We need a rigid vacuum adapter tee for the pumping lines on one family of chip-making tools, about 200 a year. One end bolts to a DN63 ISO-F chamber port, the other clamps to a DN100 ISO-K pipe. It also needs a KF25 port for a gauge and a 1/4 inch male metal face seal port (9/16-18 thread) for purge gas, level and on opposite sides. The chamber flange isn't quite normal. It has its own O-ring groove, 76 to 89.5 mm across and 4 mm deep, with a 5.33 mm thick ring, and takes no centring ring. Its four M8 bolts sit on a 110 mm circle, 45° off level. The gap is fixed: 216 mm over our two sealing faces, give or take 1.5. Panels leave 85 mm each side of the pipe centreline, before clamps and fittings.

The line runs down to 1e-8 mbar, from -20 to 150 °C including bakes, on air and nitrogen. I want leaks below 1e-9 mbar l/s, at least 80 l/s of air through the main line in molecular flow, and walls good for four times atmospheric pressure. Deposits get wiped out by hand, so no shelf in the main bore for them to pile up on, and no pockets that bleed trapped gas into the vacuum.

The pipe may hang 300 N on the clamped end and the gauge 50 N on its port. Someone will lean on the purge port, so take 200 N at its tip. Keep it under 3 kg, because fitters hold it up one-handed while they start the bolts. It'll get put down on benches too, and the purge port's sealing face mustn't be what it lands on. Mid-priced: cost matters, but a leaker costs the customer far more.

---

## What the line fixes, and what is left open

All four connections are given, and so is the 216 mm length. What remains is the body between them: where the bore widens, how the ports join it, and how every joint stays tight without trapping gas.

Pressure is a mild load. One bar outside a 65 mm tube with a 2.5 mm wall gives 0.1 × 65 / (2 × 2.5) = 1.3 MPa. The harder cases are the 300 N at the pipe end, 211 mm from the seam at the bolted flange, and a hand on the small port. Leak tightness and access for welding decide more of the shape than strength does.

## A thin tube between two flanges

A body milled from solid needs few welds. But a 70 mm square bar with a 60 mm bore, filling the 146 mm between the bolted flange and the reducer, weighs about 2.4 kg. The two end flanges add 1.4 kg, which breaks the 3 kg limit. A welded tube of 65 x 2.5 mm weighs about 0.6 kg.

The 60 mm bore comes from the pumping target. Its straight part is 162 mm long, so 12 × 6³ / 16.2 = 160 l/s. The mouth passes 11.6 × 28.3 = 328 l/s, and the two in series give 107 l/s. The widening end brings that to about 100. This simple sum runs some 10% high for so short a tube, so I expect about 90 l/s. A 50 mm bore gives only 66 l/s by the same sum, before the widening end is counted.

## Where the bore widens

The bore could widen right behind the bolted flange, with the ports on a 103 mm tube. That pumps better, but the purge fitting needs 22.7 mm for its nose, thread and hexagon alone. Its tip would then stand about 74 mm from the axis, outside the 65 mm radius of the flange rims, and could land on the bench. So the ports go on the small tube and the bore widens after them.

A DN100 flange with a 60 mm hole would be the simplest reducer. It leaves a flat shelf 19 mm wide, just where deposits would settle. A cone at 30° to the axis opens the bore from 60 to 98 mm instead, with 8 mm bends.

## Four faces for four neighbours

The bolted flange is 130 mm across and 12 mm thick, with four 9 mm holes on 110 mm. Its face is plain from the bore outward, because the chamber's groove holds the ring. With the metal faces touching, the ring is squeezed (5.33 - 4) / 5.33 = 25%.

The DN100 flange has the 102 mm recess for a centring ring, a claw groove in its back and a rim groove for the wire of a bolt collar. The KF25 face stands 74 mm from the axis, clear of the rims and inside the 85 mm limit. The purge port's tip stands at 64 mm, 1 mm inside the rims, so at nominal sizes a tee resting on its rims doesn't touch the bench there.

## One seam per joint, on the vacuum side

A weld outside leaves the joint's narrow gap open to the vacuum, where it holds gas and dirt. Continuous welds on both sides trap gas between them. So each of the six joints gets one continuous seam inside, and the gap behind it opens to the air.

Sockets and spigots locate the pieces. The flange socket is 0.4 mm over the drawn tube; the turned joints have 0.2 mm. The tube's spigot is 0.2 mm longer than the cone's socket is deep, so that joint closes at the bore.

The ports are the awkward ones. Collars pulled from the tube wall would move their seams outside the main bore, but need tooling for each size, which 200 a year won't repay. Instead, each port has a shoulder on a spot face and a spigot through the wall, cut to follow the bore. The spot faces are only 0.5 mm deep, so each shoulder rests on two lands. A full ring under the 35 mm branch shoulder would have to lie 27.4 mm from the axis, and the bore's radius is 30 mm. Short stitches outside hold the shoulders. A micro TIG torch then fuses the rims, 77.5 mm down the tube.

## Materials and processes for 200 a year

Six pieces are 304L stainless steel and the purge fitting is 316L. Both are low in carbon, which keeps the weld zones from corroding. Free-cutting grades are out because their welds crack.

- The flanges, branch stub and purge fitting are turned from bar, then drilled or milled where needed. Flange seal faces are turned to Ra 0.8 µm, so the tool marks run in circles.
- The main tube is sawn from drawn tube, its ends turned and its ports milled. The thin wall needs soft jaws and light cuts.
- The cone is spun from 2.5 mm sheet. Turning it from solid would use over 3 kg of bar for a piece of about 0.3 kg. Spinning thins the wall, so the weld seats are turned afterwards. The 100.8 mm spigot still cleans up if the wall has lost 30%.

Only stock and protective caps are bought for the tee. O-rings, centring rings, clamps, bolts and gaskets belong to the installation.

## Welding while the torch still reaches

1. Clean all pieces. Weld the branch flange to its stub, through the flange.
2. Put the branch and the purge fitting in the tube, turn each until its end follows the bore, stitch outside, and weld inside with both tube ends open.
3. Add the cone and weld it through its large end.
4. Add both end flanges, jigged parallel with the bolt holes at 45° to the ports, and weld.
5. Remove heat tint, passivate, check flatness, wash, leak test and cap.

## Check against the brief

- **Length 216 ± 1.5 mm:** nominal met. ISO 2768-m tolerances on all the lengths would add up to 1.2 mm at worst, which leaves 0.3 mm for weld shrinkage. To be tested on first pieces.
- **Connections and port directions:** met as drawn. The bolt holes lie at 45° to the two level, opposite ports, the DN100 and KF25 recesses are 102 and 26.2 mm, and the purge thread is 14.29 mm with a 1.411 mm pitch (9/16-18).
- **Within 85 mm of the centreline:** met, 74 mm.
- **Under 3 kg:** met, 2.35 kg.
- **80 l/s:** met by estimate, about 90 l/s.
- **Four times atmospheric pressure:** met. The wall thinnest for its diameter is the cone's 1.4 mm spigot. Even as an endless tube it would buckle only at 2E/(1 - ν²) × (1.4/99.4)³ = 1.2 MPa, or 12 bar.
- **300 N on the pipe end:** met if the seam at the bolted flange fuses at least 1 mm deep: 300 × 211 / 2,880 mm³ = 22 MPa, against a yield of about 170 MPa, or 130 MPa at 150 °C. A cut-up weld sample must show that depth before release. A pipe whose weight acts 200 mm beyond the face gives 43 MPa.
- **50 N on the gauge port:** met, 50 × 44 / 1,040 mm³ = 2 MPa in the spigot. A gauge whose weight acts 100 mm further out gives 9 MPa in the stub's thin neck.
- **200 N on the purge port:** 200 × 34 / 157 mm³ = 43 MPa in the spigot. The tube wall round the hole also bends, so this is to be tested.
- **No shelf, no trapped gas:** met in the tee itself. The main bore is flush at the cone's joints, with a 0.5 mm chamfer at the bolted flange's seam. The centring ring takes up most of the DN100 recess. At the bolted end, the narrow gap between the faces inside the O-ring comes with the chamber's groove.
- **Purge face off the bench:** met at nominal sizes, by 1 mm on a flat bench. Tolerances on the port's height and the rims, with the play in the flange socket, could use that up: 0.3 + 0.3 + 0.25 + 0.2 = 1.05 mm. So the fitting's neck must be shortened before release, and the clearance is to be tested on first pieces.
- **-20 to 150 °C:** the steel is well within its range; the rubber seals set the limit. FKM stiffens near -20 °C, so tightness there and after a bake is to be tested.
- **Leak rate:** to be tested with helium on every tee.
- **1e-8 mbar:** to be tested in the line, after a bake.
- **Cost:** not costed. Material, machining, welding and testing at 200 a year have to be priced first.

Four trade-offs remain. The port seams take a skilled welder, deep in a 60 mm tube. The bolted seam is only 5 mm behind a finished seal face, so heat sinks and the flatness check matter. The plain face suits this chamber flange only: an ordinary lipped centring ring won't fit it. The KF25 face also stands 9 mm outside the rims, so it needs its cap in handling.

design.py (build123d, millimetres) builds the pieces and their assembly, and ends with product, the parts list, where each made piece names the folder of its shop programs. Its other words: joins: how the copies of a body hold; order: each copy with the way it comes from, and how far; stands: false if it is held, hung or bolted down; mounted: what a wall, door or bench holds; part_of: the larger machine; carries: the load of its use; yearly: how many are made in a year; spec: the ratings, loads, sizes and flows of such a product; tolerances: datums, sizes and fits that matter, by piece.

FILE: design.py
"""High-vacuum adapter tee: flat-faced ISO-F 63 to ISO-K 100, with a KF25 branch and a 1/4 inch face seal port."""
from math import radians, tan

from build123d import *


LENGTH = 216  # over the two seal faces
EDGE = 0.5  # chamfer on the large rims, the tube's end, the bolt holes' fronts and the seam in the mouth
BREAK = 0.3  # small chamfer: lead-ins and broken edges
PLAY = 0.2  # of a weld socket over a turned spigot
TUBE_PLAY = 0.4  # over drawn tube, which may be 0.3 out

# Main tube
BORE = 60
WALL = 2.5
TUBE_D = BORE + 2 * WALL
TUBE_L = 155  # both ports lie at its middle
PORT_D = 33  # hole for the branch's spigot
GAS_PORT_D = 13.5  # hole for the face seal body's spigot
SEAT_W = 2  # spot face round each port
SEAT_H = 32  # from the main axis to the spot faces
STEP_D = 62.5  # the cone's socket, at mid-wall
STEP_DEPTH = 2
TUBE_SPIGOT_D = STEP_D - PLAY
TUBE_SPIGOT_L = STEP_DEPTH + PLAY  # the joint closes at the bore, and stays open to the air

# Bolted flange, ISO-F 63 (ISO 1609). Its face is plain, without the centring recess, so a lipped centring ring
# doesn't fit: the O-ring lies in a groove of the mate.
F_D = 130
F_T = 12  # the standard's thickness
F_SEAM_DEPTH = 5  # from the seal face to the floor of the socket
F_SOCKET_D = TUBE_D + TUBE_PLAY
BOLT_CIRCLE = 110
BOLT_HOLE = 9
BOLT_COUNT = 4
BOLT_START = 45

# Reducer cone, from the main tube to the DN100 bore
CONE_T = 2.5
CONE_BORE = 98
CONE_ANGLE = 30
CONE_NECK = 6
CONE_BEND = 8  # radius of both bends, on the bore
CONE_SPIGOT_D = 100.8  # cleans up on a wall that spinning has thinned by 30%
CONE_SPIGOT_L = 6
CONE_KNEE = CONE_NECK + (CONE_BORE - BORE) / 2 / tan(radians(CONE_ANGLE))

# Clamp flange, ISO-K 100 (ISO 1609)
K_D = 130
K_T = 12
K_RECESS_D = 102
K_RECESS_DEPTH = 4.5
K_SEAM_DEPTH = 7
K_SOCKET_D = CONE_SPIGOT_D + PLAY
CLAW_OUTER_D = 125
CLAW_INNER_D = 115
CLAW_DEPTH = 2
WIRE_D = 3  # rim groove for the retaining ring of a bolt collar
WIRE_Z = 7.5

# Branch flange, KF25 (ISO 2861)
KF_REACH = 74  # from the main axis to the seal face
KF_D = 40
KF_RIM = 3
KF_TAPER = 15
KF_HUB_D = 28
KF_L = 10
KF_RECESS_D = 26.2
KF_RECESS_DEPTH = 2.5
KF_SEAM_DEPTH = 5
KF_HUB_Z = KF_RIM + (KF_D - KF_HUB_D) / 2 * tan(radians(KF_TAPER))

FOOT_BORE = 30
FOOT_D = 35  # shoulder on the spot face
FOOT_SPIGOT_D = PORT_D - PLAY
STUB_D = 25.4
STUB_BORE = 22.1
STUB_FOOT = 24.5  # end of the blank, before the saddle is cut
FLARE_START = 36
FLARE_END = 46
STUB_TOP = KF_REACH - KF_SEAM_DEPTH
KF_SOCKET_D = STUB_D + PLAY

# Face seal body, 1/4 inch male with 9/16-18 UNF thread; lengths are from the bead's tip
SEAL_REACH = 64  # from the main axis to the tip
SEAL_BORE = 4.6
BEAD_D = 7.85
BEAD_H = 0.4
BEAD_W = 1.6
NOSE_D = 12.2
NOSE_L = 4.8
THREAD_D = 14.29
THREAD_PITCH = 1.411
THREAD_LEAD_IN = (THREAD_D - NOSE_D) / 2
RELIEF_W = 2.8
HEX_Z = 15.7
HEX_AF = 15.88
HEX_L = 7
HEX_CORNER_D = 18
HEX_CHAMFER = 1
NECK_D = 15.5  # its end is the shoulder on the spot face
NECK_BORE = 10  # the opening in the main bore
NECK_BORE_DEPTH = 8
SPIGOT_D = GAS_PORT_D - PLAY
SPIGOT_L = 3  # before the saddle is cut
SHOULDER_Z = SEAL_REACH - SEAT_H
SEAL_L = SHOULDER_Z + SPIGOT_L
DRILL_POINT = 140

# Places along the main axis, from the ports
F_FACE_Y = -TUBE_L / 2 - F_SEAM_DEPTH
K_FACE_Y = F_FACE_Y + LENGTH
CONE_Y = TUBE_L / 2 - STEP_DEPTH
CONE_L = K_FACE_Y - K_SEAM_DEPTH - CONE_Y
AXIS_Z = F_D / 2

ON_BASE = (Align.CENTER, Align.CENTER, Align.MIN)


def rims(piece, *places):
    """The circular edges at each (diameter, height)."""
    return [edge for edge in piece.edges().filter_by(GeomType.CIRCLE) for d, z in places
            if abs(2 * edge.radius - d) < 0.01 and abs(edge.arc_center.Z - z) < 0.01]


def make_bolted_flange():
    """Seal face on z = 0."""
    with BuildPart() as flange:
        Cylinder(F_D / 2, F_T, align=ON_BASE)
        Hole(BORE / 2)
        with BuildSketch(Plane.XY.offset(F_SEAM_DEPTH)):  # tube socket
            Circle(F_SOCKET_D / 2)
        extrude(amount=F_T, mode=Mode.SUBTRACT)
        with PolarLocations(BOLT_CIRCLE / 2, BOLT_COUNT, BOLT_START):
            Hole(BOLT_HOLE / 2)
        chamfer(rims(flange, (F_D, 0), (F_D, F_T), (BOLT_HOLE, 0), (BORE, F_SEAM_DEPTH)), EDGE)
        chamfer(rims(flange, (BORE, 0), (F_SOCKET_D, F_T), (BOLT_HOLE, F_T)), BREAK)
    return flange.part


def make_clamp_flange():
    """Seal face on z = 0."""
    with BuildPart() as flange:
        Cylinder(K_D / 2, K_T, align=ON_BASE)
        with Locations(-Plane.XY):
            CounterBoreHole(CONE_BORE / 2, K_RECESS_D / 2, K_RECESS_DEPTH)
        with BuildSketch(Plane.XY.offset(K_SEAM_DEPTH)):  # cone socket
            Circle(K_SOCKET_D / 2)
        extrude(amount=K_T, mode=Mode.SUBTRACT)
        with BuildSketch(Plane.XY.offset(K_T)):  # claw groove
            Circle(CLAW_OUTER_D / 2)
            Circle(CLAW_INNER_D / 2, mode=Mode.SUBTRACT)
        extrude(amount=-CLAW_DEPTH, mode=Mode.SUBTRACT)
        with Locations((0, 0, WIRE_Z)):
            Torus(K_D / 2, WIRE_D / 2, mode=Mode.SUBTRACT)
        chamfer(rims(flange, (K_D, 0), (K_D, K_T)), EDGE)
        chamfer(rims(flange, (K_RECESS_D, 0), (K_SOCKET_D, K_T)), BREAK)
    return flange.part


def make_main_tube():
    """Centred on z; the branch opens toward +x, the gas port toward -x."""
    with BuildPart() as tube:
        Cylinder(TUBE_D / 2, TUBE_L)
        with BuildSketch(Plane.XY.offset(TUBE_L / 2)):  # spigot for the cone
            Circle(TUBE_D)
            Circle(TUBE_SPIGOT_D / 2, mode=Mode.SUBTRACT)
        extrude(amount=-TUBE_SPIGOT_L, mode=Mode.SUBTRACT)
        chamfer(rims(tube, (TUBE_D, -TUBE_L / 2)), EDGE)  # both ends clear their sockets' corners
        chamfer(rims(tube, (TUBE_SPIGOT_D, TUBE_L / 2)), BREAK)
        Hole(BORE / 2)
        for side, d in ((Plane.YZ, PORT_D), (-Plane.YZ, GAS_PORT_D)):
            with Locations(side.offset(TUBE_D / 2)):  # port with its spot face
                CounterBoreHole(d / 2, d / 2 + SEAT_W, TUBE_D / 2 - SEAT_H, depth=TUBE_D / 2)
    return tube.part


def cone_line():
    """The bore of the cone as (radius, height), without its bends."""
    return [(BORE / 2, 0), (BORE / 2, CONE_NECK), (CONE_BORE / 2, CONE_KNEE), (CONE_BORE / 2, CONE_L)]


def make_reducer_cone():
    """Small end on z = 0."""
    with BuildPart() as cone:
        with BuildSketch(Plane.XZ):
            with BuildLine():
                FilletPolyline(cone_line(), radius=CONE_BEND)
                offset(amount=CONE_T, side=Side.RIGHT)
            make_face()
        revolve(axis=Axis.Z)
        with BuildSketch(Plane.XY.offset(CONE_L)):  # spigot, trued for the flange's socket
            Circle(CONE_BORE)
            Circle(CONE_SPIGOT_D / 2, mode=Mode.SUBTRACT)
        extrude(amount=-CONE_SPIGOT_L, mode=Mode.SUBTRACT)
        chamfer(rims(cone, (CONE_SPIGOT_D, CONE_L)), BREAK)
        Cylinder(STEP_D / 2, STEP_DEPTH, align=ON_BASE, mode=Mode.SUBTRACT)  # tube socket
    return cone.part


def make_branch_stub():
    """Along z; the main tube's axis is y."""
    with BuildPart() as stub:
        with BuildSketch(Plane.XZ):
            Polygon((FOOT_SPIGOT_D / 2, STUB_FOOT), (FOOT_SPIGOT_D / 2, SEAT_H), (FOOT_D / 2, SEAT_H),
                    (FOOT_D / 2, FLARE_START), (STUB_D / 2, FLARE_END), (STUB_D / 2, STUB_TOP), (STUB_BORE / 2, STUB_TOP),
                    (STUB_BORE / 2, FLARE_END), (FOOT_BORE / 2, FLARE_START), (FOOT_BORE / 2, STUB_FOOT), align=None)
        revolve(axis=Axis.Z)
        chamfer(rims(stub, (STUB_D, STUB_TOP)), BREAK)
        with BuildSketch(Plane.XZ):  # saddle, flush with the main bore
            Circle(BORE / 2)
        extrude(amount=FOOT_D, both=True, mode=Mode.SUBTRACT)
    return stub.part


def make_branch_flange():
    """Seal face on z = 0."""
    with BuildPart() as flange:
        with BuildSketch(Plane.XZ):
            Polygon((0, 0), (KF_D / 2, 0), (KF_D / 2, KF_RIM), (KF_HUB_D / 2, KF_HUB_Z), (KF_HUB_D / 2, KF_L), (0, KF_L),
                    align=None)
        revolve(axis=Axis.Z)
        with Locations(-Plane.XY):
            CounterBoreHole(STUB_BORE / 2, KF_RECESS_D / 2, KF_RECESS_DEPTH)
        with BuildSketch(Plane.XY.offset(KF_SEAM_DEPTH)):  # stub socket
            Circle(KF_SOCKET_D / 2)
        extrude(amount=KF_L, mode=Mode.SUBTRACT)
        chamfer(rims(flange, (KF_D, 0), (KF_RECESS_D, 0), (KF_SOCKET_D, KF_L)), BREAK)
    return flange.part


def make_face_seal_body():
    """Tip of the bead on z = 0; the main tube's axis runs along y."""
    with BuildPart() as body:
        with Locations((0, 0, HEX_Z)):  # collar, then its six flats
            Cylinder(HEX_CORNER_D / 2, HEX_L, align=ON_BASE)
        chamfer(body.edges().filter_by(GeomType.CIRCLE), HEX_CHAMFER)
        with BuildSketch(Plane.XY.offset(HEX_Z)):
            RegularPolygon(HEX_AF / 2, 6, major_radius=False)
        extrude(amount=HEX_L, mode=Mode.INTERSECT)
        for d, start, end in ((NOSE_D, BEAD_H, HEX_Z), (THREAD_D, NOSE_L + THREAD_LEAD_IN, HEX_Z - RELIEF_W),
                              (NECK_D, HEX_Z + HEX_L, SHOULDER_Z), (SPIGOT_D, SHOULDER_Z, SEAL_L)):
            with Locations((0, 0, start)):
                Cylinder(d / 2, end - start, align=ON_BASE)
        with Locations((0, 0, NOSE_L)):
            Cone(NOSE_D / 2, THREAD_D / 2, THREAD_LEAD_IN, align=ON_BASE)
        with BuildSketch(Plane.XZ):  # sealing bead
            with BuildLine():
                arc = ThreePointArc(((BEAD_D - BEAD_W) / 2, BEAD_H), (BEAD_D / 2, 0), ((BEAD_D + BEAD_W) / 2, BEAD_H))
                Line(arc @ 1, arc @ 0)
            make_face()
        revolve(axis=Axis.Z)
        with Locations((0, 0, SEAL_L - NECK_BORE_DEPTH)):  # the neck's bore ends in the drill's cone
            CounterSinkHole(SEAL_BORE / 2, NECK_BORE / 2, counter_sink_angle=DRILL_POINT)
        with BuildSketch(Plane.XZ):  # saddle, flush with the main bore
            with Locations((0, SEAL_REACH)):
                Circle(BORE / 2)
        extrude(amount=NECK_D, both=True, mode=Mode.SUBTRACT)
    return body.part


if __name__ == "__main__":
    assembly = Compound(children=[
        Location((0, 0, AXIS_Z), (-90, 0, 0)) * make_main_tube(),  # Main tube-1
        Location((0, F_FACE_Y, AXIS_Z), (-90, 0, 0)) * make_bolted_flange(),  # Bolted flange-1
        Location((0, CONE_Y, AXIS_Z), (-90, 0, 0)) * make_reducer_cone(),  # Reducer cone-1
        Location((0, K_FACE_Y, AXIS_Z), (90, 0, 0)) * make_clamp_flange(),  # Clamp flange-1
        Location((0, 0, AXIS_Z), (0, 90, 0)) * make_branch_stub(),  # Branch stub-1
        Location((KF_REACH, 0, AXIS_Z), (0, -90, 0)) * make_branch_flange(),  # Branch flange-1
        Location((-SEAL_REACH, 0, AXIS_Z), (0, 90, 0)) * make_face_seal_body(),  # Face seal body-1
    ])

STEEL = "stainless steel 304L"
GAS_STEEL = "stainless steel 316L"
WETTED = ["Main tube-1", "Bolted flange-1", "Reducer cone-1", "Clamp flange-1",
          "Branch stub-1", "Branch flange-1", "Face seal body-1"]
RANGE_C = [-20, 150]
NOSE_FACE = [(BEAD_D + BEAD_W + NOSE_D) / 4, 0, BEAD_H]
OUTLET = [0, K_FACE_Y - K_SEAM_DEPTH, AXIS_Z]


def flange_tolerances(outside, mouth, socket, length):
    """Datum A is the seal face, B the mouth."""
    face, register = [(outside + mouth) / 4, 0, 0], [mouth / 2, 0, 2]
    return {"general": "ISO 2768-mK", "datums": [face, register],
            "features": [{"at": face, "place": 0.05, "ra": 0.8}, {"at": register, "size": "H10"},
                         {"at": [socket / 2, 0, length - 2], "size": "H9"}]}


product = {
    "name": "High-vacuum adapter tee, flat-faced ISO-F 63 to ISO-K 100",
    "yearly": 200,
    "part_of": "vacuum pumping line",
    "pieces": {
        "Main tube": {"folder": "main_tube", "material": STEEL, "finish": "stainless steel"},
        "Bolted flange": {"folder": "bolted_flange", "material": STEEL, "finish": "stainless steel"},
        "Reducer cone": {"folder": "reducer_cone", "material": STEEL, "finish": "stainless steel"},
        "Clamp flange": {"folder": "clamp_flange", "material": STEEL, "finish": "stainless steel"},
        "Branch stub": {"folder": "branch_stub", "material": STEEL, "finish": "stainless steel"},
        "Branch flange": {"folder": "branch_flange", "material": STEEL, "finish": "stainless steel"},
        "Face seal body": {"folder": "face_seal_body", "material": GAS_STEEL, "finish": "stainless steel",
                           "threads": [{"male": True, "d": THREAD_D, "pitch": THREAD_PITCH,
                                        "from": [0, 0, NOSE_L], "to": [0, 0, HEX_Z - RELIEF_W]}]},
    },
    "joins": [
        # TIG, one continuous seam on the vacuum side; the gap behind each seam is open to the air
        ["Branch flange-1", "Branch stub-1", "weld"],
        ["Bolted flange-1", "Main tube-1", "weld"],
        ["Clamp flange-1", "Reducer cone-1", "weld"],
        ["Reducer cone-1", "Main tube-1", "weld"],
        # Short stitches outside hold each shoulder on its spot face; a micro TIG torch then fuses the flush rim in the bore
        ["Branch stub-1", "Main tube-1", "weld"],
        ["Face seal body-1", "Main tube-1", "weld"],
    ],
    "order": [
        {"put": ["Main tube-1"]},
        {"group": "branch", "steps": [{"put": ["Branch stub-1"]}, {"put": ["Branch flange-1"], "from": [1, 0, 0], "travel": 20}]},
        {"put": ["@branch"], "from": [1, 0, 0], "travel": 30},
        {"put": ["Face seal body-1"], "from": [-1, 0, 0], "travel": 30},
        {"put": ["Reducer cone-1"], "from": [0, 1, 0], "travel": 30},
        {"put": ["Bolted flange-1"], "from": [0, -1, 0], "travel": 30},
        {"put": ["Clamp flange-1"], "from": [0, 1, 0], "travel": 30},
    ],
    "stands": False,  # bolted into a line; loose, it rolls on its rims
    "mounted": ["Bolted flange-1"],  # in a line the clamped end is usually held too
    "carries": [{"on": ["Clamp flange-1"], "newtons": 300},  # assumed: a length of pipe or a small pump
                {"on": ["Branch flange-1"], "newtons": 50}],  # assumed: a gauge with its valve
    "tolerances": {
        "Bolted flange": flange_tolerances(F_D, BORE, F_SOCKET_D, F_T),
        "Clamp flange": flange_tolerances(K_D, K_RECESS_D, K_SOCKET_D, K_T),
        "Branch flange": flange_tolerances(KF_D, KF_RECESS_D, KF_SOCKET_D, KF_L),
        "Face seal body": {"general": "ISO 2768-mK",
                           "datums": [[0, (SPIGOT_D + NECK_D) / 4, SHOULDER_Z], [NECK_D / 2, 0, SHOULDER_Z - 2]],
                           "features": [{"at": NOSE_FACE, "place": 0.05, "ra": 0.25},  # the end face, with its bead
                                        {"at": [NOSE_D / 2, 0, NOSE_L / 2], "size": "h10", "position": 0.05},
                                        {"at": [0, SPIGOT_D / 2, SHOULDER_Z + 1], "size": "h9"}]},
    },
    "spec": {
        "size": [F_D / 2 + KF_REACH, LENGTH, F_D], "grams": 2350,
        "mates": [["Bolted flange-1", "ISO-F63 flange", [0, F_FACE_Y, AXIS_Z], [0, -1, 0]],  # rim and bolt holes only: see seals
                  ["Clamp flange-1", "ISO-K100 flange", [0, K_FACE_Y, AXIS_Z], [0, 1, 0]],
                  ["Branch flange-1", "KF25 flange", [KF_REACH, 0, AXIS_Z], [1, 0, 0]],
                  ["Face seal body-1", "face seal 1/4 male", [-SEAL_REACH, 0, AXIS_Z], [-1, 0, 0]]],
        "seals": {"Bolted flange-1": "Flat face, no centring recess: not for a lipped centring ring. The mate holds an FKM "
                                     "O-ring 75.57 x 5.33 in a groove 76 to 89.5 across and 4 deep (25% squeeze).",
                  "Face seal body-1": f"Bead {BEAD_H} +-0.03 proud, its crest square to the thread within 0.02, Ra 0.25, "
                                      "with no step or radial scratch at 10 x. Helium tested on a nickel gasket."},
        "vacuum": WETTED, "wetted": WETTED, "meets": ["N2", "air"],
        "mbar": 1e-8, "bar": 1, "bake_c": 150, "range_c": RANGE_C, "celsius": RANGE_C,
        "loads": [{"in": "Main tube-1", "bar": 1}, {"in": "Reducer cone-1", "bar": 1},
                  {"on": "Face seal body-1", "newtons": 200, "way": [0, 0, -1], "at": [-SEAL_REACH, 0, AXIS_Z]}],  # a hand
        # Flows as in venting; in use they are of thin gas, toward whichever end has the pump
        "flows": [{"of": "nitrogen", "bar": 1, "in": [0, -TUBE_L / 2, AXIS_Z], "out": OUTLET, "bore": 57},
                  {"of": "nitrogen", "bar": 1, "in": [STUB_TOP, 0, AXIS_Z], "out": OUTLET, "bore": 22},
                  {"of": "nitrogen", "bar": 1, "in": [NOSE_L - SEAL_REACH, 0, AXIS_Z], "out": OUTLET, "bore": 4.5}],
    },
}
